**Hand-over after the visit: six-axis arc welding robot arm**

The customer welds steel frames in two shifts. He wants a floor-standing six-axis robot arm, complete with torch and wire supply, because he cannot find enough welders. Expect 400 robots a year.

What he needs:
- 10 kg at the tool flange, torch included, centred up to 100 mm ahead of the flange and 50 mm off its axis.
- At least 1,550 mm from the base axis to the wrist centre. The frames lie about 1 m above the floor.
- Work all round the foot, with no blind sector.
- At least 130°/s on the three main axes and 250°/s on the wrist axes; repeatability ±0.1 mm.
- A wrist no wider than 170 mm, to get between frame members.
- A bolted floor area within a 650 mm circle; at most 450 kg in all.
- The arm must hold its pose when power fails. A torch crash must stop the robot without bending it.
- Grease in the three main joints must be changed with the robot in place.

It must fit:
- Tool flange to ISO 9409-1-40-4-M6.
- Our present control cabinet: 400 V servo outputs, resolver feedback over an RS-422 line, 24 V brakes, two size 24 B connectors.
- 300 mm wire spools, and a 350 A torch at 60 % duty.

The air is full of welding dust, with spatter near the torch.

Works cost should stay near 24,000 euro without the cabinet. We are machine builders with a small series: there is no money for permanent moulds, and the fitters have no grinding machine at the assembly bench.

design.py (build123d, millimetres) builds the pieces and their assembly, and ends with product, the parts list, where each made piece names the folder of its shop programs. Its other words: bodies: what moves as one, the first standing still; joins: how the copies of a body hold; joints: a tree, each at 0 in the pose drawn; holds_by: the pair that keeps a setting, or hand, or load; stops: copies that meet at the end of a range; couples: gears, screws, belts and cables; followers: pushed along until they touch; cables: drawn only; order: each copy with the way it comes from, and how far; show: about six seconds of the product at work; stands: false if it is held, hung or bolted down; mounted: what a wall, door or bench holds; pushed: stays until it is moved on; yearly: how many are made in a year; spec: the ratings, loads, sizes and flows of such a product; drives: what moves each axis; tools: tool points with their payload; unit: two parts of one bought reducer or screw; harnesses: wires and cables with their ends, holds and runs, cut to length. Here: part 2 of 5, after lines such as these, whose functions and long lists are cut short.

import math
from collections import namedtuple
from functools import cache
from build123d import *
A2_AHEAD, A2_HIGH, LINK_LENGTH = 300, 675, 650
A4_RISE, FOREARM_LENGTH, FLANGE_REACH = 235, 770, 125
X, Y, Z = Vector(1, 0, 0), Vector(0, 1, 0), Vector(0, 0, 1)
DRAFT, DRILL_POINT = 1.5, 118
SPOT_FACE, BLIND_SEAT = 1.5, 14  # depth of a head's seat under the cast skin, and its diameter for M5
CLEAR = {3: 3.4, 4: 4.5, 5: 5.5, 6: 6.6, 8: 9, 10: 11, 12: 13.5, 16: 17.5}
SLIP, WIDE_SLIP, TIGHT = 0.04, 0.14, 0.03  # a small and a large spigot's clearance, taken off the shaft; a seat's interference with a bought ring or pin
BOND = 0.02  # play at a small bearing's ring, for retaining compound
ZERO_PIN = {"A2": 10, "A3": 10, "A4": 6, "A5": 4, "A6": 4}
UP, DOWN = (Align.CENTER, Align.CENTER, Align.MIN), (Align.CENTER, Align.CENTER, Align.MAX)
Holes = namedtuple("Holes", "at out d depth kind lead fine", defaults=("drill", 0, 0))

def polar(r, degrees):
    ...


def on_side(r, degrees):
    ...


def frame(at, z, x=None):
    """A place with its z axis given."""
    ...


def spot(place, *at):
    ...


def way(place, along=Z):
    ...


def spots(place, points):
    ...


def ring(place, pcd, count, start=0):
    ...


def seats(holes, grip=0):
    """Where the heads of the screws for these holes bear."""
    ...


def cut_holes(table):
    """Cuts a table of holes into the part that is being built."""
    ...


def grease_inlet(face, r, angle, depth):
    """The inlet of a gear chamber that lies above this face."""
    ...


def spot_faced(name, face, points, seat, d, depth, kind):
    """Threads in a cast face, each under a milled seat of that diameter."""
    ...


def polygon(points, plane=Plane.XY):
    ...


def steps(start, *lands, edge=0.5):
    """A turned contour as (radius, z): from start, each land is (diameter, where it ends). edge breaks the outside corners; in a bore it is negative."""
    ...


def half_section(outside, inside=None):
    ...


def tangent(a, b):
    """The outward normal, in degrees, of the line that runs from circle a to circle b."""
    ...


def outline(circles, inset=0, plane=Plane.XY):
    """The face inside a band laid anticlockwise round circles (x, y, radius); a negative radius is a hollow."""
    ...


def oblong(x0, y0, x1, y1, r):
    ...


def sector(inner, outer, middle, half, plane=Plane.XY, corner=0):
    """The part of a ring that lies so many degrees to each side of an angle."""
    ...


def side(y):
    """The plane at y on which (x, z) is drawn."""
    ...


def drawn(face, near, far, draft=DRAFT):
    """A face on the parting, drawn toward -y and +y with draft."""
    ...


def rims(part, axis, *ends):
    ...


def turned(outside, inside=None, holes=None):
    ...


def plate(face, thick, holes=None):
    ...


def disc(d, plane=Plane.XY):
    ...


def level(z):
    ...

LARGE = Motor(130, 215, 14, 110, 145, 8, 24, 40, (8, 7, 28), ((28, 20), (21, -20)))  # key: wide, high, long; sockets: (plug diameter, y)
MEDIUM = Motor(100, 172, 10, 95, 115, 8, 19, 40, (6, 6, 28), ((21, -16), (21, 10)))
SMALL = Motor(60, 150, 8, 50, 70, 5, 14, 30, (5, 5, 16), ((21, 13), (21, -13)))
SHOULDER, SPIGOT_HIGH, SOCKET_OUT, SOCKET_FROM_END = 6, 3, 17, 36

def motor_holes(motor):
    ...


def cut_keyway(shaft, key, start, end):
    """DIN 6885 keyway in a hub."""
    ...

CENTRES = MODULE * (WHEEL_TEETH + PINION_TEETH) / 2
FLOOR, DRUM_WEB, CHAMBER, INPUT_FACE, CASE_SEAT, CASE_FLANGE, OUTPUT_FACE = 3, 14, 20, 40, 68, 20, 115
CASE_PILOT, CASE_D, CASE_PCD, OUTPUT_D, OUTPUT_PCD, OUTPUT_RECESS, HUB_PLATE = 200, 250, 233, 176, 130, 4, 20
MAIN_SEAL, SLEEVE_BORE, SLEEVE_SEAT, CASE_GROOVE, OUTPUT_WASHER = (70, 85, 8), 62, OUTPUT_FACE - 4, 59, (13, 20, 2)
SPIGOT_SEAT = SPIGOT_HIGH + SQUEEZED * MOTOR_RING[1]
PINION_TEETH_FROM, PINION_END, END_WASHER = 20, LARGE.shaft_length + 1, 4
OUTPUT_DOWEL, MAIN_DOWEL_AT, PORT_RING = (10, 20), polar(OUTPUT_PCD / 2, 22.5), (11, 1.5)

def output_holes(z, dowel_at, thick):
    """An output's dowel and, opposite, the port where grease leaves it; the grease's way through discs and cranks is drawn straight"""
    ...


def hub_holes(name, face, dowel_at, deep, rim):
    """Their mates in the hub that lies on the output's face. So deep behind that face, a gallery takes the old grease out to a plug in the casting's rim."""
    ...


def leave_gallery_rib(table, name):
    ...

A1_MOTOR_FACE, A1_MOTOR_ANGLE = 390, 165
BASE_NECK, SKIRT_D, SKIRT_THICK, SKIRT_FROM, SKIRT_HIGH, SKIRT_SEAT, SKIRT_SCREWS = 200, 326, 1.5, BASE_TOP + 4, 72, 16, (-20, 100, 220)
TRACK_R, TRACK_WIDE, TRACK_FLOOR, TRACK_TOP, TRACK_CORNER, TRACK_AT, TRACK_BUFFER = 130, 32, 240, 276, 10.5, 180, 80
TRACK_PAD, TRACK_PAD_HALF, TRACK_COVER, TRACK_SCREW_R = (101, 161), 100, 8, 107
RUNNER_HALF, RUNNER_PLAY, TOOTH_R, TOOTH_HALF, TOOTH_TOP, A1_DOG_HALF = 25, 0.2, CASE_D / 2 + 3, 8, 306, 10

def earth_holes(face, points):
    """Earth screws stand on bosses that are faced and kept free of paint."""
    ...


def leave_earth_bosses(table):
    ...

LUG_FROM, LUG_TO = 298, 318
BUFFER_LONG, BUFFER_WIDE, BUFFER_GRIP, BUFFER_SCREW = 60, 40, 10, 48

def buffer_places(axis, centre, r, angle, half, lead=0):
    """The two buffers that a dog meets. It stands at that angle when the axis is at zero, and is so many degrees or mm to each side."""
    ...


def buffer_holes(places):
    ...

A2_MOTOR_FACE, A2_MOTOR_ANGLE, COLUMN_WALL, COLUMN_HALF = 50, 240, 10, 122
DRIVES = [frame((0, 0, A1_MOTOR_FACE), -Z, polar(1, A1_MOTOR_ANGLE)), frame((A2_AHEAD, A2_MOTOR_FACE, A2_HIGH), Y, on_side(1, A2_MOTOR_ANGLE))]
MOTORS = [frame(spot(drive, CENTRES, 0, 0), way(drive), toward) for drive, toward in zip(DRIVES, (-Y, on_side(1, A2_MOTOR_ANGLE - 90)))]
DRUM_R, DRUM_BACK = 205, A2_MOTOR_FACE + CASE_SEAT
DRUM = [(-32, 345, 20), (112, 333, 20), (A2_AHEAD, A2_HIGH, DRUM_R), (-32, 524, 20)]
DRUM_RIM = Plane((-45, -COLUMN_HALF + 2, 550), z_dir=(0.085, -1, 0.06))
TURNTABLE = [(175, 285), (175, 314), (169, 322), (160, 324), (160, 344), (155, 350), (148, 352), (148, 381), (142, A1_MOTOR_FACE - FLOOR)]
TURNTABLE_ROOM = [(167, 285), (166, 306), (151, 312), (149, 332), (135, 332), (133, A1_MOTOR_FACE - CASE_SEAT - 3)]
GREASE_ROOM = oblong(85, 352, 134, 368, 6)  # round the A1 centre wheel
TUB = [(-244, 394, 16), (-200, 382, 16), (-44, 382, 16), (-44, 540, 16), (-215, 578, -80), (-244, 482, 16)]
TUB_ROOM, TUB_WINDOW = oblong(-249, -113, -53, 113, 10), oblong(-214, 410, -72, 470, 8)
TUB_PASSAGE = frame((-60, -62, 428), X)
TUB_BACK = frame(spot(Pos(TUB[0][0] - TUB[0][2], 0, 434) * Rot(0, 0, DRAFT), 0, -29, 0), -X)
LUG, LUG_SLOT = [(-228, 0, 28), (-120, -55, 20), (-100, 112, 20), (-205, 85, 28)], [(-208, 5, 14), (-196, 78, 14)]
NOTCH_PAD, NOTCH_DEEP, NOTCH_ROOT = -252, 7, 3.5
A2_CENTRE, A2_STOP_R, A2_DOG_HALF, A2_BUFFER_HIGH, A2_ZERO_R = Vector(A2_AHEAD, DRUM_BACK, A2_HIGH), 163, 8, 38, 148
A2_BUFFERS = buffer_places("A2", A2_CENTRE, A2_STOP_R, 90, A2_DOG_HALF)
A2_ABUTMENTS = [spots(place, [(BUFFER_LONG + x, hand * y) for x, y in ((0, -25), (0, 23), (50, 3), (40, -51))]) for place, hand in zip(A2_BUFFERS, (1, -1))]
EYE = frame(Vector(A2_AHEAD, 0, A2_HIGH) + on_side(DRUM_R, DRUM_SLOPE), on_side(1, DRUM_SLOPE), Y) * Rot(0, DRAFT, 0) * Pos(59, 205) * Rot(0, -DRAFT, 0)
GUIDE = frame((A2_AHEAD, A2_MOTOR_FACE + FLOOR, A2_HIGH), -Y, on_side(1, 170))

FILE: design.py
GUIDE_SCREWS = [polar(52, a) for a in (-60, 150, 225)]
COLUMN_CLIP = frame(GUIDE.position + on_side(175, A2_MOTOR_ANGLE) + on_side(113, A2_MOTOR_ANGLE - 90), -Y, on_side(1, A2_MOTOR_ANGLE - 90))
# A split gland on a collar clamps the harness to the column on the axis of A1, and shuts the bore; below it the sleeved bundle twists free of the centre sleeve
TRUNK_COLLAR, TRUNK_HOLE, TRUNK_COLLAR_HIGH, TRUNK_COLLAR_GRIP = frame((0, 0, A1_MOTOR_FACE - FLOOR), Z, polar(1, 55)), 52, 20, 12
TRUNK_COLLAR_SCREWS = [(-49, 0), (49, 0)]
TRUNK_COLLAR_PLAN = [(*TRUNK_COLLAR_SCREWS[0], 8), (0, 0, 38), (*TRUNK_COLLAR_SCREWS[1], 8), (0, 0, 38)]
MOTOR_PAD = oblong(-LARGE.square / 2, -LARGE.square / 2, LARGE.square / 2, LARGE.square / 2, 26)


def drive_holes(name, drive, motor, inlet):
    out, on = way(drive), lambda x, z: [spot(drive, x, 0, z)]
    return {
        f"{name} reducer bore": Holes(on(0, CASE_SEAT), out, CASE_PILOT, CASE_SEAT - CHAMBER, "bore", 1),
        f"{name} seal seat": Holes(on(0, CHAMBER), out, MAIN_SEAL[1], MAIN_SEAL[2], "bore", 0.8),
        f"{name} cable bore": Holes(on(0, CHAMBER - MAIN_SEAL[2]), out, MAIN_SEAL[0] + 4, CHAMBER - MAIN_SEAL[2], "sink"),
        f"{name} reducer screws": Holes(ring(drive * level(CASE_SEAT), CASE_PCD, 12, 15), out, 10, 17, "tap"),
        f"{name} motor spigot": Holes(on(CENTRES, 0), -out, LARGE.spigot, SPIGOT_SEAT, "bore"),
        f"{name} pinion pocket": Holes(on(CENTRES, SPIGOT_SEAT), -out, 70, PINION_END + 2 - SPIGOT_SEAT, "sink"),
        f"{name} end screw pocket": Holes(on(CENTRES, PINION_END + 2), -out, 34, END_WASHER + 4, "sink"),
        f"{name} motor screws": Holes(ring(motor, LARGE.pcd, 4, 45), -out, 8, 13, "tap"),
        f"{name} grease inlet": grease_inlet(drive * level(FLOOR), 80, inlet, CHAMBER - FLOOR),
    }


COLUMN_HOLES = {
    "A1 reducer seat": Holes([(0, 0, TURNTABLE_ROOM[-1][1])], -Z, CASE_D + 6, 3, "sink"),
    **drive_holes("A1", DRIVES[0], MOTORS[0], -157.5),
    **drive_holes("A2", DRIVES[1], MOTORS[1], 160),
    "buffer screws": buffer_holes(A2_BUFFERS),
    "A2 zero hole": Holes([A2_CENTRE + Z * A2_ZERO_R], Y, ZERO_PIN["A2"], CASE_SEAT - FLOOR, "ream"),
    **spot_faced("spare thread", TUB_BACK, [(0, 0)], BLIND_SEAT, 5, 9.5, "tap through"),
    "guide screws": Holes(spots(GUIDE, GUIDE_SCREWS), -Y, 4, 8, "tap"),
    "collar screws": Holes(spots(TRUNK_COLLAR, TRUNK_COLLAR_SCREWS), Z, 5, 10, "tap"),
    "clip post": Holes([COLUMN_CLIP.position], -Y, 6, DRUM_WEB - FLOOR, "tap through"),
    **spot_faced("eye thread", EYE, [(0, 0)], 28, 10, 19, "tap"),
}


@cache
def column_skin(stock=0):
    with BuildPart() as drum:
        drawn(outline(DRUM, plane=Plane.XZ), COLUMN_HALF + 20, DRUM_BACK)
        split(bisect_by=DRUM_RIM, keep=Keep.BOTTOM)
        fillet(drum.faces().sort_by(Axis.Y)[0].edges(), 4)
    with BuildPart() as tub:
        drawn(outline(TUB, plane=Plane.XZ), COLUMN_HALF, COLUMN_HALF)
        fillet(rims(tub, Axis.Y, 0, -1), 5)
    with BuildPart() as lug:
        drawn(outline(oblong(-280, LUG_FROM, -60, LUG_TO, 6), plane=Plane.XZ), 140, 140)
        extrude(outline(LUG), amount=LUG_TO + 1, mode=Mode.INTERSECT)
    with BuildPart() as skin:
        revolve(half_section(TURNTABLE), Axis.Z)
        add([drum.part, tub.part, lug.part])
        extrude(outline([(-128, 0, 45), (*polar(CENTRES, A1_MOTOR_ANGLE), 46)], plane=Plane.XY.offset(LUG_TO - 8)), amount=70)  # bulge over the pinion
        for abutment in A2_ABUTMENTS:
            drawn(Face(Wire.make_polygon(abutment)), 0, A2_BUFFER_HIGH + 2)
        if stock:
            extrude(-disc(CASE_D + 8, side(DRUM_BACK)), amount=stock, taper=5)
    return skin.part


@cache
def column_rooms(stock=0):
    """The recess of the A2 motor, the tub of the A1 motor, the pocket behind the recess, and the rooms in the turntable."""
    pad = lambda motor: outline(MOTOR_PAD, plane=Plane(motor * level(FLOOR + 1)))
    eye_boss = EYE * Rot(180, 0, 0)
    with BuildPart() as recess:
        extrude(outline(DRUM, COLUMN_WALL + 2, side(A2_MOTOR_FACE + FLOOR)), amount=200)
        fillet(rims(recess, Axis.Y, -1), 6)
        revolve(half_section(TURNTABLE), Axis.Z, mode=Mode.SUBTRACT)
        extrude(pad(MOTORS[1]), amount=-FLOOR - 1 - stock, mode=Mode.SUBTRACT)
        with Locations(eye_boss):
            Cylinder(13, 32, align=UP, mode=Mode.SUBTRACT)
        extrude(outline(oblong(A2_AHEAD - 120, A2_HIGH + 158, A2_AHEAD + 120, A2_HIGH + 166, 3), plane=side(A2_MOTOR_FACE + 5)), amount=100, mode=Mode.SUBTRACT)  # rib under the crown
    with BuildPart() as tub:
        extrude(outline(TUB_ROOM, plane=Plane.XY.offset(A1_MOTOR_FACE - FLOOR + 1)), amount=180)
        fillet(rims(tub, Axis.Z, 0), 3)
        extrude(pad(MOTORS[0]), amount=-FLOOR - 1 - stock, mode=Mode.SUBTRACT)
        with Locations(TUB_PASSAGE):
            Cylinder(28, 24, align=UP)
    with BuildPart() as pocket:
        with BuildSketch(side(A2_MOTOR_FACE + DRUM_WEB)):
            add(outline(DRUM, COLUMN_WALL + 2))
            with Locations((A2_AHEAD, A2_HIGH)):
                Circle(CASE_D / 2 + 4, mode=Mode.SUBTRACT)
                with Locations(polar(CENTRES, A2_MOTOR_ANGLE)):
                    Circle(45, mode=Mode.SUBTRACT)
                with Locations((0, A2_ZERO_R - 12)):
                    SlotCenterToCenter(24, 26, 90, mode=Mode.SUBTRACT)
            for abutment, screw in zip(A2_ABUTMENTS, COLUMN_HOLES["buffer screws"].at):
                add(polygon([(at.X, at.Z) for at in abutment]), mode=Mode.SUBTRACT)
                with Locations((screw.X, screw.Z)):
                    Circle(14, mode=Mode.SUBTRACT)
        extrude(amount=-80)
        revolve(half_section(TURNTABLE), Axis.Z, mode=Mode.SUBTRACT)
        with Locations(*seats(COLUMN_HOLES["A2 motor screws"], -24), eye_boss):
            Cylinder(13, 32, align=UP, mode=Mode.SUBTRACT)
        with Locations((-52, 0, 470)):
            Box(56, 400, 190, mode=Mode.SUBTRACT)
    with BuildPart() as grease:
        revolve(outline(GREASE_ROOM, plane=Plane.XZ), Axis.Z)
    with BuildPart() as turntable:
        revolve(half_section(TURNTABLE_ROOM), Axis.Z)
        for r, z in ((TRACK_PAD[1], TRACK_TOP + TRACK_COVER), (TURNTABLE[0][0], SKIRT_FROM + SKIRT_HIGH)):  # the dog of A1, over cover and skirt
            extrude(sector(TOOTH_R + 2, r - 1, TRACK_AT, A1_DOG_HALF, Plane.XY.offset(z + 3)), amount=50, mode=Mode.SUBTRACT)
    return recess.part, tub.part, pocket.part, turntable.part, grease.part


def notch_plan():
    """What is milled off the lug's tip."""
    plan = polygon([(NOTCH_PAD + x, y) for x, y in ((NOTCH_DEEP, 0), (0, NOTCH_DEEP), (0, 22), (-12, 22), (-12, -22), (0, -22), (0, -NOTCH_DEEP))])
    return plan.fillet_2d(NOTCH_ROOT, [corner for corner in plan.vertices() if abs(corner.Y) != NOTCH_DEEP])


def make_column():
    with BuildPart() as column:
        add(column_skin())
        for room in column_rooms():
            add(room, mode=Mode.SUBTRACT)
        extrude(outline(TUB_WINDOW, plane=side(-COLUMN_HALF)), amount=-12, mode=Mode.SUBTRACT)
        extrude(outline(LUG_SLOT), amount=LUG_TO + 1, mode=Mode.SUBTRACT)
        extrude(notch_plan(), amount=LUG_TO + 1, dir=Z, mode=Mode.SUBTRACT)
        cut_holes(COLUMN_HOLES)
    return column.part


def gland_screws(hole):
    return [(hand * (hole / 2 + 10), 0) for hand in (-1, 1)]


GLAND_HOLE, GLAND_FLANGE = 44, 8  # the hole passes an M17 plug beside seven cables
TRUNK_COLLAR_HOLES = {
    "bore": Holes([(0, 0, TRUNK_COLLAR_HIGH)], Z, TRUNK_HOLE, TRUNK_COLLAR_HIGH, "sink", 0.8),
    "sleeve room": Holes([(0, 0, 0)], -Z, MAIN_SEAL[0] + 1, 3, "sink"),
    "screw holes": Holes(spots(level(0), TRUNK_COLLAR_SCREWS), -Z, CLEAR[5], TRUNK_COLLAR_HIGH),
    "screw seats": Holes(spots(level(TRUNK_COLLAR_HIGH), TRUNK_COLLAR_SCREWS), Z, 10, TRUNK_COLLAR_HIGH - TRUNK_COLLAR_GRIP, "sink"),
    "gland screws": Holes(spots(level(TRUNK_COLLAR_HIGH), gland_screws(TRUNK_HOLE)), Z, 5, 10, "tap"),
}


def make_trunk_collar():
    return plate(outline(TRUNK_COLLAR_PLAN), TRUNK_COLLAR_HIGH, TRUNK_COLLAR_HOLES)


GUIDE_BEND, GUIDE_TURN, GUIDE_WALL, GUIDE_FLANGE = 72, 75, 3, 4


def make_cable_guide():
    with BuildPart() as guide:
        extrude(outline([(*GUIDE_SCREWS[0], 8), (0, 0, 42), (*GUIDE_SCREWS[1], 8), (*GUIDE_SCREWS[2], 8)]), amount=GUIDE_FLANGE)
        Hole(SLEEVE_BORE / 2)
        with BuildSketch(Plane.XY.offset(GUIDE_FLANGE)):
            Circle(SLEEVE_BORE / 2 + GUIDE_WALL)
            Circle(SLEEVE_BORE / 2, mode=Mode.SUBTRACT)
        revolve(axis=Axis((GUIDE_BEND, 0, GUIDE_FLANGE), Y), revolution_arc=GUIDE_TURN)
        cut_holes({"screws": Holes(spots(level(GUIDE_FLANGE), GUIDE_SCREWS), Z, CLEAR[4], GUIDE_FLANGE)})
    return guide.part


# ---------------------------------------------------------------- the drive of A3: z runs from the motor's face to the output
A3_MOTOR_FACE, ELBOW_RATIO = 122, 121
ELBOW_SEAT, ELBOW_CASE, ELBOW_FLANGE, ELBOW_OUTPUT = 12, 46, 18, 83
ELBOW_D, ELBOW_PILOT, ELBOW_PCD, ELBOW_OUTPUT_D, ELBOW_OUTPUT_PCD, ELBOW_SEAL, ELBOW_CUP, ELBOW_GROOVE, SUN_END = 190, 160, 175, 128, 90, (30, 47, 7), 18, 38, 68
ELBOW, BONDED_SEAL, ELBOW_DOWEL_AT = frame((0, A3_MOTOR_FACE, 0), Y, -X), (6.7, 11, 1), polar(ELBOW_OUTPUT_PCD / 2, 150)
ADAPTER_OUT = steps(0, (146, ELBOW_SEAT), (ELBOW_D - 0.1, ELBOW_CASE))
ADAPTER_IN = steps(0, (MEDIUM.spigot, SPIGOT_HIGH + 1), (38, ELBOW_CUP - ELBOW_SEAL[2]), (ELBOW_SEAL[1], ELBOW_CUP), (ELBOW_PILOT, ELBOW_CASE), edge=-0.8)
ADAPTER_HOLES = {
    "screw holes": Holes(ring(level(ELBOW_CASE), ELBOW_PCD, 12, 15), Z, CLEAR[8], ELBOW_CASE - ELBOW_SEAT),
    "motor screws": Holes(ring(level(0), MEDIUM.pcd, 4, 45), -Z, 8, 12, "tap"),
    "grease inlet": grease_inlet(level(0), 63, 180, ELBOW_CUP),
}
ELBOW_OUTPUT_HOLES = {"face": Holes(ring(level(ELBOW_OUTPUT), ELBOW_OUTPUT_PCD, 6), Z, 12, 20, "tap")}


def make_motor_adapter():
    return turned(ADAPTER_OUT, ADAPTER_IN, ADAPTER_HOLES)


def make_elbow_reducer_case():
    pilot, top = ELBOW_PILOT - SLIP, ELBOW_CASE + ELBOW_FLANGE
    outside = steps(20, (pilot, ELBOW_GROOVE - 2), (ELBOW_PILOT - 4.8, ELBOW_GROOVE + 2), (pilot, ELBOW_CASE), (ELBOW_D - 1, top), (pilot, ELBOW_OUTPUT - 5))
    inside = steps(20, (ELBOW_OUTPUT_D + 0.1, 44), (146.1, 60), (ELBOW_OUTPUT_D + 0.1, ELBOW_OUTPUT - 5), edge=0)
    return turned(outside, inside, {"flange": Holes(ring(level(top), ELBOW_PCD, 12, 15), Z, CLEAR[8], ELBOW_FLANGE)})


def make_elbow_reducer_output():
    outside = steps(21, (ELBOW_OUTPUT_D - SLIP, 44.05), (146, 59.95), (ELBOW_OUTPUT_D - SLIP, ELBOW_OUTPUT))
    inside = [*steps(21, (ELBOW_SEAL[0] + 2, 50), (22.2, SUN_END + 9), edge=0), (0, SUN_END + 9), (0, ELBOW_OUTPUT)]
    return turned(outside, inside, {**ELBOW_OUTPUT_HOLES, **output_holes(ELBOW_OUTPUT, ELBOW_DOWEL_AT, ELBOW_OUTPUT - ELBOW_CUP)})


def make_elbow_reducer_input():
    with BuildPart() as sun:
        revolve(half_section(steps(SHOULDER, (ELBOW_SEAL[0], 48), (22, SUN_END)), steps(SHOULDER, (MEDIUM.shaft, MEDIUM.shaft_length + 1), (CLEAR[6], SUN_END), edge=-0.5)), Axis.Z)
        cut_keyway(MEDIUM.shaft, MEDIUM.key, SHOULDER, MEDIUM.shaft_length)
    return sun.part


# ---------------------------------------------------------------- link arm: z runs from A2 to A3
LINK_PLAN = [(0, 0, 168), (735, 330, -600), (0, LINK_LENGTH, 128), (-735, 330, -600)]
LINK_LOW, LINK_HIGH = (A2_MOTOR_FACE + OUTPUT_FACE, 266), (A3_MOTOR_FACE + ELBOW_OUTPUT - 3, 294)  # inner and outer face at the shoulder and at the elbow
LINK_CRANK, LINK_PARTING, LINK_WALL, LINK_EDGE, LINK_PAD = (225, 345), 235, 7, 12, 3
COVER_THICK, UPPER_THICK, COVER_LAP, COVER_SEAM = 2, 4, 20, 0.2
LOWER_COVER, UPPER_COVER = [(0, 0, 115), (0, 70, 95)], [(0, 490, 95), (0, LINK_LENGTH, 95)]
LOWER_SCREWS = [*(polar(105, a) for a in (0, 180, 240, 300)), *((x, 140) for x in (-48, 48))]
UPPER_SCREWS = [(0, 405), (0, LINK_LENGTH + 85), *((x, z) for z in (490, LINK_LENGTH - 12, LINK_LENGTH + 12) for x in (-85, 85))]
LINK_CLIP = frame((-24, 232, 440), Y)
ELBOW_GLAND, A3_ZERO_AT = frame((0, LINK_HIGH[1] + LINK_PAD + UPPER_THICK, LINK_LENGTH), Y, on_side(1, 45)), on_side(105.5, -9)
A3_STOP_R, A3_DOG, A3_BUFFER_HIGH, DOG_D, DOG_SHANK = 146, -48, 22, 28, (24, 26)  # the dog of A3 is a steel pin, pressed into a boss
DOG_OUT = steps(-DOG_SHANK[1], (DOG_SHANK[0] + 2 * TIGHT, 0), (DOG_D, A3_BUFFER_HIGH), edge=1)
LOWER_COVER_HOLES = {"screws": Holes(spots(level(0), LOWER_SCREWS), -Z, CLEAR[5], COVER_THICK)}
UPPER_COVER_HOLES = {
    "screws": Holes(spots(level(0), UPPER_SCREWS), -Z, CLEAR[5], UPPER_THICK),
    "gland screws": Holes([(at.X, at.Z, 0) for at in spots(ELBOW_GLAND, gland_screws(GLAND_HOLE))], -Z, 5, UPPER_THICK, "tap through"),
}
SHOULDER_HUB, ELBOW_HUB = frame((0, LINK_LOW[0], 0), Y), frame((0, LINK_HIGH[0] + 3, LINK_LENGTH), Y)
A2_OUTPUT, LINK_GALLERY = SHOULDER_HUB * Rot(0, 0, 202.5), 19  # both grease outlets lie in the front edge
LINK_HOLES = {
    "shoulder recess": Holes([(0, LINK_LOW[0] - OUTPUT_RECESS, 0)], -Y, OUTPUT_D, OUTPUT_RECESS, "bore", 0.8),
    "cable bore": Holes([SHOULDER_HUB.position], -Y, SLEEVE_BORE + 4, HUB_PLATE + 2, "sink"),
    "shoulder screw holes": Holes(ring(A2_OUTPUT, OUTPUT_PCD, 8), -Y, CLEAR[12], HUB_PLATE + 2),
    "shoulder screw seats": Holes(ring(A2_OUTPUT * level(HUB_PLATE + 2), OUTPUT_PCD, 8), Y, 22, 2, "sink"),
    "elbow recess": Holes([(0, LINK_HIGH[0], LINK_LENGTH)], -Y, ELBOW_OUTPUT_D, 3, "bore", 0.8),
    "elbow screw holes": Holes(ring(ELBOW_HUB, ELBOW_OUTPUT_PCD, 6), -Y, CLEAR[12], HUB_PLATE + 2),
    "elbow screw seats": Holes(ring(ELBOW_HUB * level(HUB_PLATE + 2), ELBOW_OUTPUT_PCD, 6), Y, 22, 2, "sink"),
    **hub_holes("shoulder", A2_OUTPUT, MAIN_DOWEL_AT, LINK_GALLERY, LINK_PLAN[0][2]),
    **hub_holes("elbow", ELBOW_HUB, ELBOW_DOWEL_AT, LINK_GALLERY, LINK_PLAN[2][2]),
    "A2 zero hole": Holes([(0, DRUM_BACK + 3, A2_ZERO_R)], -Y, ZERO_PIN["A2"], 14, "ream"),
    "A3 zero hole": Holes([Vector(0, LINK_HIGH[0], LINK_LENGTH) + A3_ZERO_AT], -Y, ZERO_PIN["A3"], 14, "ream"),
    "elbow dog": Holes([Vector(0, LINK_HIGH[0], LINK_LENGTH) + on_side(A3_STOP_R, A3_DOG)], -Y, DOG_SHANK[0], DOG_SHANK[1] + 1, "bore", 0.5),
    "lower cover screws": Holes([(x, LINK_LOW[1] + LINK_PAD, z) for x, z in LOWER_SCREWS], Y, 5, LINK_WALL + LINK_PAD, "tap through"),
    "upper cover screws": Holes([(x, LINK_HIGH[1] + LINK_PAD, z) for x, z in UPPER_SCREWS], Y, 5, LINK_WALL + LINK_PAD, "tap through"),
    "clip screw": Holes([LINK_CLIP.position], Y, 6, 14, "tap"),
    **earth_holes(ELBOW_HUB * level(HUB_PLATE + 2), [(0, 0)]),
}


@cache
def link_body(wall=0):
    """The link's outside, or with a wall the room in it."""
    with BuildPart() as body:
        drawn(outline(LINK_PLAN, wall, side(LINK_PARTING)), 80, 80)
        with BuildSketch(Plane.YZ) as crank:
            faces = [[(LINK_LOW[k] + inward, -200), (LINK_LOW[k] + inward, LINK_CRANK[0]), (LINK_HIGH[k] + inward, LINK_CRANK[1]), (LINK_HIGH[k] + inward, LINK_LENGTH + 200)] for k, inward in enumerate((wall, -wall))]
            Polygon(*faces[1], *faces[0][::-1], align=None)
            fillet([v for v in crank.vertices() if 0 < v.Y < LINK_LENGTH], 160)
        extrude(amount=200, both=True, mode=Mode.INTERSECT)
        broad = [f for f in body.faces() if abs(f.normal_at().Y) > 0.5]
        fillet([e for f in broad for e in f.edges() if sum(e in g.edges() for g in broad) == 1], LINK_EDGE - wall)
    return body.part


@cache
def link_skin(stock=0):
    with BuildPart() as skin:
        add(link_body())
        hub = side(LINK_LOW[0])
        extrude(disc(CASE_D + 28, hub), amount=LINK_LOW[0] - DRUM_BACK - 3, taper=2)  # collar over the reducer
        extrude(-disc(CASE_D + 10, side(DRUM_BACK)), amount=LINK_LOW[0] - OUTPUT_RECESS - DRUM_BACK, taper=2, mode=Mode.SUBTRACT)
        drawn(sector(CASE_D / 2 + 8, A2_STOP_R + BUFFER_WIDE / 2 + 2, 90, A2_DOG_HALF, hub), LINK_LOW[0] - DRUM_BACK - 3, 0)  # the dog of A2
        for cover, y in ((LOWER_COVER, LINK_LOW[1]), (UPPER_COVER, LINK_HIGH[1])):
            extrude(-outline(cover, -1, side(y)), amount=LINK_PAD + stock, taper=5)
    return skin.part


@cache
def link_room():
    with BuildPart() as room:
        add(link_body(LINK_WALL))
        for hub, d in ((SHOULDER_HUB, OUTPUT_D), (ELBOW_HUB, ELBOW_OUTPUT_D)):
            with Locations(hub):
                Cone(d / 2 + 45, d / 2 - 4, HUB_PLATE + 2, align=UP, mode=Mode.SUBTRACT)
        with Locations(*seats(LINK_HOLES["A3 zero hole"], -28), frame(LINK_CLIP.position, -Y)):
            Cone(12, 17, 27, align=UP, mode=Mode.SUBTRACT)
        with Locations(*seats(LINK_HOLES["elbow dog"], -36)):
            Cone(24, 34, 35, align=UP, mode=Mode.SUBTRACT)
        extrude(outline(oblong(-35, 80, 35, A2_STOP_R + 45, 20), plane=side(LINK_LOW[0])), amount=-25, mode=Mode.SUBTRACT)  # it ties the dog of A2 to the hub
        leave_earth_bosses(LINK_HOLES)
        for hub in ("shoulder", "elbow"):
            leave_gallery_rib(LINK_HOLES, hub)
        for cover, y in ((LOWER_COVER, LINK_LOW[1]), (UPPER_COVER, LINK_HIGH[1])):
            extrude(outline(cover, COVER_LAP, side(y)), amount=LINK_WALL + 2, both=True)
    return room.part


def make_link_arm():
    with BuildPart() as link:
        add(link_skin())
        add(link_room(), mode=Mode.SUBTRACT)
        cut_holes(LINK_HOLES)
    return link.part


def make_elbow_dog():
    return turned(DOG_OUT)


def make_shoulder_cover():
    return plate(outline(LOWER_COVER), COVER_THICK, LOWER_COVER_HOLES)


def upper_cover_face(keep):
    """The elbow's cover is parted across the gland's hole, so both parts go on and off round the laid cables; sealant shuts the seam"""
    with BuildSketch() as plan:
        add(outline(UPPER_COVER))
        with Locations((0, LINK_LENGTH)):
            Circle(GLAND_HOLE / 2, mode=Mode.SUBTRACT)
            Rectangle(4 * UPPER_COVER[1][2], COVER_SEAM, mode=Mode.SUBTRACT)
        split(bisect_by=side(LINK_LENGTH), keep=keep)
    return plan.face()


def make_elbow_cover():
    return plate(upper_cover_face(Keep.TOP), UPPER_THICK, UPPER_COVER_HOLES)


def make_elbow_end_cover():
    return plate(upper_cover_face(Keep.BOTTOM), UPPER_THICK, UPPER_COVER_HOLES)


# ---------------------------------------------------------------- forearm housing: x runs along the forearm from A3
BOX = [(-150, 129, 78), (178, 154, 103), (223, 317, 58), (-138, 317, 58)]
BARREL_R, BOX_FRONT, BOX_WALL, BOX_PARTING, BOX_BACK, BARREL_BACK = 120, 278, 7, 100, 175, LINK_HIGH[0] - 4
BOX_FAR = [BOX[0], (-136, 35, -15), (0, 0, BARREL_R + 3), *BOX[1:]]
LID_Y, LID_CREASE, LID_BEND, LID_THICK, LID_GASKET, LID_INSET, RIM_WIDE, RIM_THICK = -70, 268, 12, 2, 1, 5, 21, 9
BACK_CREASE, BACK_SLOPE, SHELF_X, SHELF_Y, SHELF_PAD_Y = 170, 14, 168, 124, 108
SHELF_PAD = [(192, 150, 26), (204, 150, 26), (226, 320, 26), (192, 320, 26)]
A4_SEAT, A4_WALL, A4_SEAT_EDGE, A4_ZERO_AT, A4_NOSE = 282, 24, 76, 31, (78, 108)
COLLAR = [(-18, A4_RISE + 24, 52), (-18, A4_RISE - 24, 52), (BOX_PARTING, A4_RISE - 70, 10), (BOX_PARTING, A4_RISE + 70, 10)]
ROLL = frame((A4_SEAT, 0, A4_RISE), X)
ROLL_D, ROLL_PILOT, ROLL_PCD, ROLL_FLANGE, ROLL_OUTPUT, ROLL_OUTPUT_D, ROLL_OUTPUT_PCD, ROLL_INPUT, ROLL_INPUT_PCD, ROLL_BORE = 147, 115, 132, 11, 25, 97, 72, -39.5, 45, 36
A3_BUFFERS = buffer_places("A3", Y * BOX_BACK, A3_STOP_R, A3_DOG, 0, DOG_D / 2)
A3_ABUTMENT = [spot(place, BUFFER_LONG, hand * (BUFFER_WIDE / 2 + 2), -4) for place in A3_BUFFERS for hand in (-1, 1)]
LID_SCREWS = [(-195, 244), (-204, 182), (-132, 64), (10, 64), (150, 64), (250, 106), (269, 196)]
LID_SLOPE = Pos(0, LID_Y, LID_CREASE) * Rot(-LID_BEND, 0, 0) * Plane.XZ.location
LID_TOP_SCREWS = [(-120, 96), (45, 96), (210, 96)]
GLAND = frame((240, SHELF_Y, 124), Y, on_side(1, 65))
BOX_CLIP = frame((20, BOX_PARTING - 8, 100), -Y, Z)
# A cranked bracket crosses the link arm's plane where the link never comes, and holds the torch hose outside that plane
HOSE_BRACKET, HOSE_BRACKET_SCREWS = frame((258, SHELF_Y, 232), Y, on_side(1, 25)), [(-45, 0), (0, 0)]
STRAP_WIDE, STRAP_THICK, STRAP_BEND, STRAP_HEEL, STRAP_LEG, STRAP_RISE, STRAP_END = 40, 8, 12, -57, 165, 205, 225
# Its ear, bent back toward A3, carries the cable bow in a bush that passes the plugs and leaves the bundle free to twist
EAR_X, EAR_WIDE, EAR_R, EAR_ROOT, EAR_BLEND = 50, 24, 37, 135, 16
EAR_Y = STRAP_WIDE / 2 + STRAP_THICK + EAR_WIDE / 2
BOW_HOLE, BOW_PLAY, BOW_BORE, BOW_MOUTH, BOW_COLLAR_D, BOW_COLLAR, BOW_SHANK = 50, 0.4, 36, 45, 58, 10, 18
BOW_FLAT = 1.5  # on shank and hole, so that the bush does not turn in the ear
BOW_CIRCLIP, BOW_SLOT, BOW_GROOVE_AT = (2, 47, 5.1, 6.9, 6.3, 2.5), 2.15, STRAP_THICK + BOW_PLAY  # DIN 471, 50 x 2: thick, groove, back, lug, gap, eye
HOSE_BRACKET_HOLES = {
    "screws": Holes(spots(level(0), HOSE_BRACKET_SCREWS), -Z, CLEAR[6], STRAP_THICK),
    "clip": Holes([(STRAP_END - 15, 0, STRAP_RISE + STRAP_THICK)], Z, 6, STRAP_THICK, "tap through"),
}
HOSE_CLIP = frame(spot(HOSE_BRACKET, *HOSE_BRACKET_HOLES["clip"].at[0]), Y, on_side(1, 100))

# Toothed belts, HTD 3M. A wrist motor's stage: the belt's plane, teeth of the driven pulley and of the belt, and the motor's side of the axis
BELT_PITCH, BELT_CORD, BELT_BACK, BELT_WIDE, MOTOR_PULLEY = 3, 0.38, 0.8, 9, 40
Stage = namedtuple("Stage", "x teeth belt hand")
STAGES = [Stage(237, 60, 115, 1), Stage(209, 40, 106, -1), Stage(195, 40, 84, 0)]
WRIST_MOTOR_Y, BELT_FROM_MOTOR, BRACKET_THICK, BRACKET_FOOT, BRACKET_WIDE, BRACKET_SCREWS = 66, 24, 8, 34, 66, (-27, 27)


def pitch_radius(teeth):
    return teeth * BELT_PITCH / (2 * math.pi)


def belt_centres(first, second, belt):
    straight = BELT_PITCH * (belt - (first + second) / 2) / 4
    return straight + math.sqrt(straight**2 - (pitch_radius(first) - pitch_radius(second)) ** 2 / 2)


def stage_motor(stage):
    rise = math.sqrt(max(belt_centres(stage.teeth, MOTOR_PULLEY, stage.belt) ** 2 - WRIST_MOTOR_Y**2, 0))
    return frame((stage.x - BELT_FROM_MOTOR, WRIST_MOTOR_Y, A4_RISE + stage.hand * rise), X, -Y)


WRIST_MOTORS = [stage_motor(stage) for stage in STAGES]
UNDERSIDE = Pos(0, BOX_PARTING, BOX[0][1] - BOX[0][2]) * Rot(-DRAFT, 0, 0)
BOX_REAR = Pos(BOX[3][0], BOX_PARTING, BOX[3][1]) * Rot(0, 90 - tangent(BOX[3], BOX[0]), 0) * level(BOX[3][2]) * Rot(DRAFT, 0, 0)
BOX_TOP = Pos(0, BOX_PARTING, BOX[3][1] + BOX[3][2]) * Rot(DRAFT, 0, 0)
LIFTING_EYE, BOX_BELOW = Pos(spot(BOX_TOP, 50, -40, 0)), frame(spot(UNDERSIDE, -148, -18, 0), -Z)

HOUSING_HOLES = {
    "reducer bore": Holes([(0, BARREL_BACK, 0)], Y, ELBOW_D, BARREL_BACK - A3_MOTOR_FACE - ELBOW_SEAT, "bore", 1),
    "motor window": Holes([(0, A3_MOTOR_FACE + ELBOW_SEAT, 0)], Y, 150, A3_MOTOR_FACE + ELBOW_SEAT - BOX_PARTING + 1, "sink"),
    "reducer screws": Holes(ring(ELBOW * level(ELBOW_SEAT), ELBOW_PCD, 12, 15), Y, 8, 16, "tap"),
    "buffer screws": buffer_holes(A3_BUFFERS),
    "A3 zero hole": Holes([A3_ZERO_AT + Y * BARREL_BACK], Y, ZERO_PIN["A3"], BARREL_BACK - BOX_PARTING, "ream"),
    "A4 zero hole": Holes([spot(ROLL, A4_NOSE[1], 0, A4_ZERO_AT)], Y, ZERO_PIN["A4"], A4_NOSE[1] - A4_NOSE[0], "ream"),
    "bracket screws": Holes([spot(motor, WRIST_MOTOR_Y - SHELF_Y, y, BELT_FROM_MOTOR) for motor in WRIST_MOTORS for y in BRACKET_SCREWS], Y, 5, SHELF_Y - SHELF_PAD_Y, "tap through"),
    "gland": Holes([GLAND.position], Y, GLAND_HOLE, SHELF_Y - SHELF_PAD_Y + 1, "sink"),
    "gland screws": Holes(spots(GLAND, gland_screws(GLAND_HOLE)), Y, 5, SHELF_Y - SHELF_PAD_Y - 3, "tap through"),
    "hose bracket": Holes(spots(HOSE_BRACKET, HOSE_BRACKET_SCREWS), Y, 6, SHELF_Y - SHELF_PAD_Y, "tap through"),
    "roll bore": Holes([ROLL.position], X, ROLL_PILOT, A4_WALL + 1, "bore", 0.5),
    "roll screws": Holes(ring(ROLL, ROLL_PCD, 12, 15), X, 5, 15.5, "tap"),
    "lid screws": Holes([(x, LID_Y, z) for x, z in LID_SCREWS[:-1]], -Y, 5, RIM_THICK, "tap through"),
    "lid front screw": Holes([(x, LID_Y, z) for x, z in LID_SCREWS[-1:]], -Y, 5, 10, "tap"),
    "lid top screws": Holes(spots(LID_SLOPE, LID_TOP_SCREWS), way(LID_SLOPE), 5, RIM_THICK, "tap through"),
    "clip post": Holes([BOX_CLIP.position], -Y, 6, 11, "tap"),
    "elbow cable hole": Holes(spots(UNDERSIDE, [(-112, -32)]), -way(UNDERSIDE), 40, BOX_WALL + 1, "sink"),
    "spare ports": Holes(spots(UNDERSIDE, [(140, -80), (140, -110)]), -way(UNDERSIDE), 16, BOX_WALL, "tap through"),
    **spot_faced("lifting thread", LIFTING_EYE, [(0, 0)], 38, 16, 30.5, "tap through"),
    # Threads for the user's brackets, shut by screws
    **spot_faced("spare threads behind", BOX_REAR, [(-70, -12), (-70, -148)], BLIND_SEAT, 5, BOX_WALL + 0.5, "tap through"),
    **spot_faced("spare thread below", BOX_BELOW, [(0, 0)], BLIND_SEAT, 5, BOX_WALL + 0.5, "tap through"),
}


def box_section(near=0, far=0):
    """The housing seen along the forearm, with so much taken off its lid side and its far side."""
    top, rise = 400, lambda crease, angle: (400 - crease) * math.tan(math.radians(angle))
    lid, back = LID_Y + near, BOX_BACK - far
    return polygon([(lid, -200), (back, -200), (back, BACK_CREASE), (back - rise(BACK_CREASE, BACK_SLOPE), top), (lid + rise(LID_CREASE, LID_BEND), top), (lid, LID_CREASE)], Plane.YZ)


@cache
def box_body(wall, near, shelf):
    with BuildPart() as body:
        drawn(outline(BOX_FAR, wall, side(BOX_PARTING)), 0, 90)
        extrude(box_section(near, wall), amount=400, both=True, mode=Mode.INTERSECT)
        back = [f for f in body.faces() if f.normal_at().Y > 0.5]
        fillet([e for f in back for e in f.edges() if sum(e in g.edges() for g in back) == 1], 4 if wall else 6)
        if wall:
            extrude(polygon([(-300, -200), (300, -200), (300, 150), (-300, 150)], side(BOX_PARTING)) - outline(BOX, wall + 1, side(BOX_PARTING)), amount=-wall, mode=Mode.SUBTRACT)
        drawn(outline(BOX, wall, side(BOX_PARTING)), 180, 0)
        extrude(box_section(near, -20), amount=400, both=True, mode=Mode.INTERSECT)
        extrude(polygon([(SHELF_X - wall, shelf), (400, shelf), (400, 220), (SHELF_X - wall - 4, 220)]), amount=400, both=True, mode=Mode.SUBTRACT)
    return body.part


@cache
def housing_skin(stock=0):
    with BuildPart() as collar:
        extrude(outline(COLLAR, plane=Plane.YZ.offset(BOX_FRONT - 10)), amount=30)
        extrude(polygon([(A4_SEAT + 2, -80), (400, 0), (A4_SEAT + 5, 140), (A4_SEAT + 6, BOX_PARTING)]), amount=400, dir=Z, mode=Mode.SUBTRACT)
    with BuildPart() as seam:
        drawn(outline(BOX, -1.5, side(BOX_PARTING)), 2, 2, 20)
        split(bisect_by=Plane.XY.offset(BOX[0][1] - 50))
    with BuildPart() as skin:
        add(box_body(0, -stock, SHELF_Y))
        drawn(disc(2 * BARREL_R - 8, side(BOX_BACK - 5)), 0, BARREL_BACK - BOX_BACK + 5)
        add([collar.part, seam.part])
        drawn(Face(Wire.make_polygon(A3_ABUTMENT)), 0, BARREL_BACK - A3_ABUTMENT[0].Y)
        nose = oblong(BOX_FRONT - 8, A4_RISE - 14, A4_SEAT + A4_ZERO_AT + 13, A4_RISE + 14, 8)  # it carries the zero hole of A4
        drawn(outline(nose, plane=side(BOX_PARTING)), BOX_PARTING - A4_NOSE[0], A4_NOSE[1] - BOX_PARTING)
    return skin.part


@cache
def housing_room(stock=0):
    with BuildPart() as room:
        add(box_body(BOX_WALL, RIM_THICK, SHELF_PAD_Y + 3))
        extrude(outline(BOX, RIM_WIDE, side(0)), amount=80)
        extrude(disc(2 * BARREL_R - 2, side(BOX_PARTING - 8)), amount=-120, mode=Mode.SUBTRACT)
        extrude(disc(ROLL_D + 3, Plane(ROLL)), amount=A4_WALL, both=True, mode=Mode.SUBTRACT)
        extrude(outline(SHELF_PAD, plane=side(SHELF_PAD_Y - stock)), amount=-10, mode=Mode.SUBTRACT)
        with Locations(frame(sum(A3_ABUTMENT, Vector()) / 4, Y)):
            Cylinder(56, 16, align=DOWN, mode=Mode.SUBTRACT)
        with Locations(*seats(HOUSING_HOLES["lifting thread"])):
            Cone(18, 45, HOUSING_HOLES["lifting thread"].depth, align=DOWN, mode=Mode.SUBTRACT)
        with Locations(*seats(HOUSING_HOLES["spare threads behind"]), *seats(HOUSING_HOLES["spare thread below"])):
            Cone(6, 12, BOX_WALL, align=DOWN, mode=Mode.SUBTRACT)
    return room.part


def make_forearm_housing():
    with BuildPart() as housing:
        add(housing_skin())
        add(housing_room(), mode=Mode.SUBTRACT)
        extrude(polygon([(A4_SEAT, -80), (400, -80), (400, A4_SEAT_EDGE), (A4_SEAT, A4_SEAT_EDGE)]), amount=400, dir=Z, mode=Mode.SUBTRACT)
        cut_holes(HOUSING_HOLES)
    return housing.part


def ear_wing():
    """The upright widens to the ear, and a slot parts the two upper bends; x runs up the upright."""
    half, edge, top = STRAP_WIDE / 2, EAR_Y + EAR_WIDE / 2, STRAP_RISE - STRAP_BEND
    slope = [(EAR_ROOT + edge - half, edge), (EAR_ROOT, half)]
    with BuildSketch(mode=Mode.PRIVATE) as wing:
        Polygon((EAR_ROOT - EAR_BLEND, 0), (top, 0), (top, edge), *slope, (EAR_ROOT - EAR_BLEND, half), align=None)
        fillet([wing.vertices().sort_by_distance((*at, 0))[0] for at in slope], EAR_BLEND)
        with Locations((top, half + STRAP_THICK / 2)):
            SlotOverall(2 * STRAP_THICK, STRAP_THICK, mode=Mode.SUBTRACT)
    return wing.face()


def ear_plan():
    neck = STRAP_LEG - STRAP_BEND - EAR_X
    with BuildSketch(mode=Mode.PRIVATE) as ear:
        with Locations((EAR_X, EAR_Y)):
            Circle(EAR_R)
            Rectangle(neck, EAR_WIDE, align=(Align.MIN, Align.CENTER))
        fillet(ear.vertices().group_by(Axis.X)[0], EAR_BLEND)
    return ear.face()


def bow_seat(d):
    with BuildSketch(mode=Mode.PRIVATE) as seat:
        Circle(d / 2)
        with Locations((d / 2, 0)):
            Rectangle(2 * BOW_FLAT, d, mode=Mode.SUBTRACT)
    return seat.face()


def make_hose_bracket():
    t, leg, rise = STRAP_THICK, STRAP_LEG, STRAP_RISE
    inside, outside = [(leg, t), (leg + t, rise)], [(leg + t, 0), (leg, rise + t)]
    with BuildPart() as bracket:
        with BuildSketch(Plane.XZ) as section:
            Polygon((STRAP_HEEL, 0), outside[0], inside[1], (STRAP_END, rise), (STRAP_END, rise + t), outside[1], inside[0], (STRAP_HEEL, t), align=None)
            for bends, radius in ((inside, STRAP_BEND), (outside, STRAP_BEND + t)):
                fillet([section.vertices().sort_by_distance((*at, 0))[0] for at in bends], radius)
        extrude(amount=STRAP_WIDE / 2, both=True)
        ends = bracket.edges().filter_by(Axis.Z).group_by(Axis.X)
        fillet(ends[0] + ends[-1], t)
        extrude(frame((leg, 0, 0), -X, Z) * ear_wing(), amount=t, dir=X)
        ear = extrude(level(rise) * ear_plan(), amount=t, dir=Z, mode=Mode.PRIVATE)
        revolve(ear.faces().sort_by(Axis.X)[-1], Axis((leg - STRAP_BEND, 0, rise - STRAP_BEND), Y), 90)
        add(ear)
        extrude(Pos(EAR_X, EAR_Y, rise) * bow_seat(BOW_HOLE), amount=t, dir=Z, mode=Mode.SUBTRACT)
        cut_holes(HOSE_BRACKET_HOLES)
    return bracket.part


BOW_BUSH_OUT = steps(-BOW_COLLAR, (BOW_COLLAR_D, 0), (BOW_HOLE - BOW_PLAY, BOW_SHANK), edge=1)
BOW_BUSH_IN = [(BOW_MOUTH / 2, -BOW_COLLAR), (BOW_BORE / 2, (BOW_SHANK - BOW_COLLAR) / 2), (BOW_MOUTH / 2, BOW_SHANK)]  # one arc, so the braid meets no edge


def make_bow_bush():
    with BuildPart() as bush:
        with BuildSketch(Plane.XZ):
            with BuildLine():
                Polyline(BOW_BUSH_IN[0], *BOW_BUSH_OUT, BOW_BUSH_IN[-1])
                ThreePointArc(*BOW_BUSH_IN)
            make_face()
        revolve(axis=Axis.Z)
        with BuildSketch(Plane.XY.offset(BOW_GROOVE_AT)):
            Circle(BOW_HOLE / 2)
            Circle(BOW_CIRCLIP[1] / 2, mode=Mode.SUBTRACT)
        extrude(amount=BOW_SLOT, mode=Mode.SUBTRACT)
        with Locations(((BOW_HOLE - BOW_PLAY) / 2, 0, BOW_SHANK / 2)):
            Box(2 * BOW_FLAT, BOW_HOLE, BOW_SHANK, mode=Mode.SUBTRACT)
    return bush.part


LID_PLAN = [(x, z if z < LID_CREASE else z + 2, r) for x, z, r in BOX]


def creased(face, lift, thick):
    """A sheet that lies so far off the lid's seat."""
    slope = Plane(LID_SLOPE * Pos(0, -LID_CREASE))
    with BuildPart() as sheet:
        for plane, keep in ((side(LID_Y), Keep.TOP), (slope, Keep.BOTTOM)):
            with BuildSketch(plane.offset(lift)):
                add(face)
                split(bisect_by=side(LID_CREASE), keep=keep)
            extrude(amount=thick)
            if keep is Keep.TOP:
                revolve(sheet.faces().group_by(Axis.Z)[-1], Axis((0, LID_Y, LID_CREASE), -X), LID_BEND)
        cut_holes({name: Holes(h.at, -h.out, CLEAR[5], lift + thick) for name, h in HOUSING_HOLES.items() if name.startswith("lid")})
    return sheet.part


def make_lid():
    return creased(outline(LID_PLAN, LID_INSET), LID_GASKET, LID_THICK)


def make_lid_gasket():
    return creased(outline(LID_PLAN, LID_INSET) - outline(LID_PLAN, RIM_WIDE), 0, LID_GASKET)


BRACKET_BACK, BRACKET_TOP, BRACKET_SLIDE = WRIST_MOTOR_Y - SHELF_PAD_Y, 33, 5


def make_motor_bracket():
    with BuildPart() as bracket:
        heel = BRACKET_BACK + BRACKET_THICK
        extrude(polygon([(BRACKET_BACK, 0), (BRACKET_TOP, 0), (BRACKET_TOP, BRACKET_THICK), (heel, BRACKET_THICK), (heel, BRACKET_FOOT), (BRACKET_BACK, BRACKET_FOOT)], Plane.XZ), amount=BRACKET_WIDE / 2, both=True)
        for slot in BRACKET_SLOTS:  # a spring scale pulls the motor along these to tighten its belt
            extrude(outline(slot), amount=BRACKET_THICK, mode=Mode.SUBTRACT)
        cut_holes(BRACKET_HOLES)
    return bracket.part


BRACKET_SLOTS = [[(at.X + k * BRACKET_SLIDE / 2, at.Y, d / 2) for k in (-1, 1)] for at, d in [(Vector(), SMALL.spigot + 0.2), *((at, CLEAR[5]) for at in motor_holes(SMALL)["flange"].at)]]
BRACKET_HOLES = {"foot": Holes([(BRACKET_BACK, y, BELT_FROM_MOTOR) for y in BRACKET_SCREWS], -X, CLEAR[5], BRACKET_THICK)}
NUT_PLATE, NUT_PLATE_THICK = oblong(-SMALL.square / 2, -SMALL.square / 2, SMALL.square / 2, SMALL.square / 2, 4), 4
NUT_PLATE_HOLES = {"bore": Holes([(0, 0, 0)], -Z, SMALL.spigot, NUT_PLATE_THICK), "threads": Holes(motor_holes(SMALL)["flange"].at, -Z, SMALL.screw, NUT_PLATE_THICK, "tap through")}


def make_nut_plate():
    return plate(outline(NUT_PLATE), NUT_PLATE_THICK, NUT_PLATE_HOLES)


# ---------------------------------------------------------------- belts and pulleys: the belt's middle is z = 0, a groove lies on +y
PULLEY_FACE, GROOVE_R, GROOVE_DEEP, GROOVE_TIP, BELT_TOOTH_R, BELT_TOOTH = 11, 0.95, 1.28, 0.3, 0.87, 1.17  # HTD 3M
TOOTH_SUNK = BELT_CORD + BELT_TOOTH - BELT_TOOTH_R
BEND_SHAFT_D, TURN_SHAFT_D, CROSS_SHAFT_D, NEEDLE, BEND_KEY, TURN_KEY = 17, 10, 8, (10, 14, 12), (3, 3, 10), (2, 2, 12)
REAR_BEARING, REAR_RACE, NECK_BEARING, SMALL_BEARING, SWIVEL_BEARING = (22, 30, 13), (17, 22, 16), (17, 35, 10), (8, 16, 5), (50, 65, 7)
CIRCLIP_THICK, CIRCLIP_GROOVE, CIRCLIP_SLOT, CIRCLIP_BACK, CIRCLIP_LUG, CIRCLIP_GAP, CIRCLIP_EYE = 1, 16.2, 1.1, 2.3, 3.8, 3.3, 1.7  # DIN 471, 17 x 1
SMALL_SEAT, HALF_FACE = SMALL_BEARING[1] + BOND, PULLEY_FACE / 2


def pulley_d(teeth):
    return round(2 * (pitch_radius(teeth) - BELT_CORD), 2)


def pulley_face(teeth):
    """The section of toothed bar: round grooves between rounded tips."""
    r, flank = pulley_d(teeth) / 2, GROOVE_R + GROOVE_TIP + 0.01
    groove = [(r - GROOVE_TIP, -flank, GROOVE_TIP), (r - GROOVE_DEEP + GROOVE_R, 0, -GROOVE_R), (r - GROOVE_TIP, flank, GROOVE_TIP)]
    centres = [(Vector(x, y).rotate(Axis.Z, 90 + 360 * k / teeth), radius) for k in range(teeth) for x, y, radius in groove]
    return outline([(at.X, at.Y, radius) for at, radius in centres])


def cut_grooves(teeth, face=PULLEY_FACE, turn=0):
    rim = Face(Wire.make_circle(pulley_d(teeth)), [pulley_face(teeth).outer_wire()])
    extrude(level(-face / 2) * Rot(0, 0, turn) * rim, amount=face, dir=Z, mode=Mode.SUBTRACT)


def blank_d(teeth):
    return pulley_d(teeth) + 0.5


def set_screw_hole(hub, bore, z, out=X):
    return Holes([out * (hub / 2) + Z * z], out, 4, (hub - bore) / 2 + 1, "tap through")


# Roll pulley and bend shaft both turn under the belts' pull, so both rings of the needle bearing between them are bonded, and the shaft floats in the needles.
# The pulley's funnel leads the shaft in
REAR_SEAT, ROLL_SPIGOT, FUNNEL_D = REAR_BEARING[2] - HALF_FACE, HALF_FACE + 6, 26
ROLL_PULLEY_OUT = steps(-HALF_FACE, (blank_d(STAGES[0].teeth), HALF_FACE), (ROLL_BORE - SLIP, ROLL_SPIGOT), edge=0)
ROLL_PULLEY_IN = [*steps(-HALF_FACE, (REAR_BEARING[1] + BOND, REAR_SEAT), (FUNNEL_D, ROLL_SPIGOT), edge=-0.3)[:3], *steps(REAR_SEAT, (FUNNEL_D, REAR_SEAT + 1), edge=0), (ROLL_BORE / 2 - 2, ROLL_SPIGOT)]
ROLL_PULLEY_HOLES = {"screw holes": Holes(ring(level(HALF_FACE), ROLL_INPUT_PCD, 6), Z, CLEAR[4], PULLEY_FACE)}

# The bend pulley's slit hub clamps the bend shaft, whose end holds a ball bearing against the pulley's lip; that bearing locates the turn shaft
CLAMP_HUB, CLAMP_NECK, CLAMP_FROM, CLAMP_END, CLAMP_ROOT, CLAMP_SLIT, CLAMP_GRIP = 34, 21, HALF_FACE + 3, HALF_FACE + 12, HALF_FACE + 0.5, 1.5, 5
LOCATING_BEARING = (1.5 - HALF_FACE, 1.5 - HALF_FACE + SMALL_BEARING[2])
BEND_PULLEY_OUT = steps(-HALF_FACE, (blank_d(STAGES[1].teeth), HALF_FACE), (CLAMP_NECK, CLAMP_FROM), (CLAMP_HUB, CLAMP_END), edge=0)
BEND_PULLEY_IN = steps(-HALF_FACE, (14, LOCATING_BEARING[0]), (SMALL_SEAT, LOCATING_BEARING[1] - 0.3), (BEND_SHAFT_D, CLAMP_END), edge=-0.2)
on_hub = lambda y: [(x, y, (CLAMP_FROM + CLAMP_END) / 2) for x in (-12, 12)]
BEND_PULLEY_HOLES = {
    "screw seats": Holes(on_hub(CLAMP_HUB / 2), Y, 6, CLAMP_HUB / 2 - CLAMP_GRIP, "sink"),
    "screw holes": Holes(on_hub(CLAMP_GRIP), Y, CLEAR[3], CLAMP_GRIP - CLAMP_SLIT / 2, "sink"),
    "threads": Holes(on_hub(-CLAMP_SLIT / 2), Y, 3, 13, "tap through"),
}
TURN_PULLEY_NOSE, TURN_WASHER = STAGES[1].x + LOCATING_BEARING[0] - STAGES[2].x, (3.2, 12, 1.5)
TURN_PULLEY_OUT = steps(-HALF_FACE, (blank_d(STAGES[2].teeth), HALF_FACE), (12, TURN_PULLEY_NOSE), edge=0)
TURN_PULLEY_IN = steps(-HALF_FACE, (CROSS_SHAFT_D, TURN_PULLEY_NOSE), edge=-0.3)
MOTOR_PULLEY_HUB = 28
MOTOR_PULLEY_HOLES = {"set screw": set_screw_hole(MOTOR_PULLEY_HUB, SMALL.shaft, -11.5, Y)}


def make_roll_pulley():
    with BuildPart() as pulley:
        revolve(half_section(ROLL_PULLEY_OUT, ROLL_PULLEY_IN), Axis.Z)
        cut_grooves(STAGES[0].teeth)
        cut_holes(ROLL_PULLEY_HOLES)
    return pulley.part


def make_bend_pulley():
    with BuildPart() as pulley:
        revolve(half_section(BEND_PULLEY_OUT, BEND_PULLEY_IN), Axis.Z)
        cut_grooves(STAGES[1].teeth)
        with Locations((0, 0, CLAMP_ROOT)):
            Box(2 * CLAMP_HUB, CLAMP_SLIT, CLAMP_END, align=UP, mode=Mode.SUBTRACT)
        cut_holes(BEND_PULLEY_HOLES)
    return pulley.part


def make_turn_pulley():
    with BuildPart() as pulley:
        revolve(half_section(TURN_PULLEY_OUT, TURN_PULLEY_IN), Axis.Z)
        cut_grooves(STAGES[2].teeth)
        cut_keyway(CROSS_SHAFT_D, TURN_KEY, -HALF_FACE, TURN_PULLEY_NOSE)
    return pulley.part


def make_motor_pulley():
    d, half, back = blank_d(MOTOR_PULLEY), 5.2, SHOULDER - BELT_FROM_MOTOR
    with BuildPart() as pulley:
        revolve(half_section(steps(back, (MOTOR_PULLEY_HUB, -half - 1), (d + 4, -half), (d, half), (d + 4, half + 1), edge=0), steps(back, (SMALL.shaft, half + 1), edge=0)), Axis.Z)
        cut_grooves(MOTOR_PULLEY, 2 * half)
        cut_keyway(SMALL.shaft, SMALL.key, back, half + 1)
        cut_holes(MOTOR_PULLEY_HOLES)
    return pulley.part


def toothed_belt(band, teeth):
    with BuildPart() as belt:
        with BuildSketch():
            add(outline(band, -BELT_BACK))
            add(outline(band, BELT_CORD), mode=Mode.SUBTRACT)
            with Locations(*teeth):
                Circle(BELT_TOOTH_R)
        extrude(amount=BELT_WIDE / 2, both=True)
    return belt.part


def make_belt(first, second, count, lead=0):
    """Round a pulley at the origin and one on +x. A tooth lies lead degrees round the first from where the belt leaves it."""
    r1, r2, centres = pitch_radius(first), pitch_radius(second), belt_centres(first, second, count)
    band = [(0, 0, r1), (centres, 0, r2)]
    top = tangent(band[1], band[0])
    run, wrap = centres * math.sin(math.radians(top)), 2 * math.radians(top) * r2

    def tooth(s):
        if s < run:
            return Vector(polar(r1 - TOOTH_SUNK, top)) + Vector(polar(s, top - 90))
        if s < run + wrap:
            return X * centres + Vector(polar(r2 - TOOTH_SUNK, top - math.degrees((s - run) / r2)))
        if s < 2 * run + wrap:
            return X * centres + Vector(polar(r2 - TOOTH_SUNK, -top)) + Vector(polar(s - run - wrap, -top - 90))
        return Vector(polar(r1 - TOOTH_SUNK, -top - math.degrees((s - 2 * run - wrap) / r1)))

    return toothed_belt(band, [tooth(k * BELT_PITCH + math.radians(-lead) * r1 % BELT_PITCH) for k in range(count)])


def stage_places(stage, turn):
    """Belt, driven pulley, motor pulley and the belt's lead, with the driven pulley turned so far."""
    axis, motor = Vector(stage.x, 0, A4_RISE), spot(stage_motor(stage), 0, 0, BELT_FROM_MOTOR)
    toward, r1, r2 = motor - axis, pitch_radius(stage.teeth), pitch_radius(MOTOR_PULLEY)
    belt, top = frame(axis, X, toward), tangent((toward.length, 0, r2), (0, 0, r1))
    lead = turn + 90 - math.degrees(math.atan2(toward.Z, toward.Y)) - top
    run = toward.length * math.sin(math.radians(top)) + math.radians(lead) * r1
    return belt, frame(axis, X) * Rot(0, 0, turn), belt * Pos(toward.length, 0) * Rot(0, 0, top - 90 + math.degrees(run / r2)), lead


# ---------------------------------------------------------------- A4 reducer and forearm tube: z runs along the forearm from the reducer's seat
ROLL_RATIO, BEND_RATIO, TURN_RATIO = 80, 80, 50
NECK = -125  # where the wrist meets the tube
HUB_FACE, HUB_END, HUB_SCREW_SEAT, TUBE_END = ROLL_OUTPUT + 14, ROLL_OUTPUT + 18, 8.5, FOREARM_LENGTH + NECK - A4_SEAT
TUBE_D, NECK_D, TUBE_BORE, TUBE_PILOT, TUBE_PCD = 118, 112, 84, 86, 98
NECK_SCREWS = [polar(TUBE_PCD / 2, a) for a in (70, 110, 250, 290)]
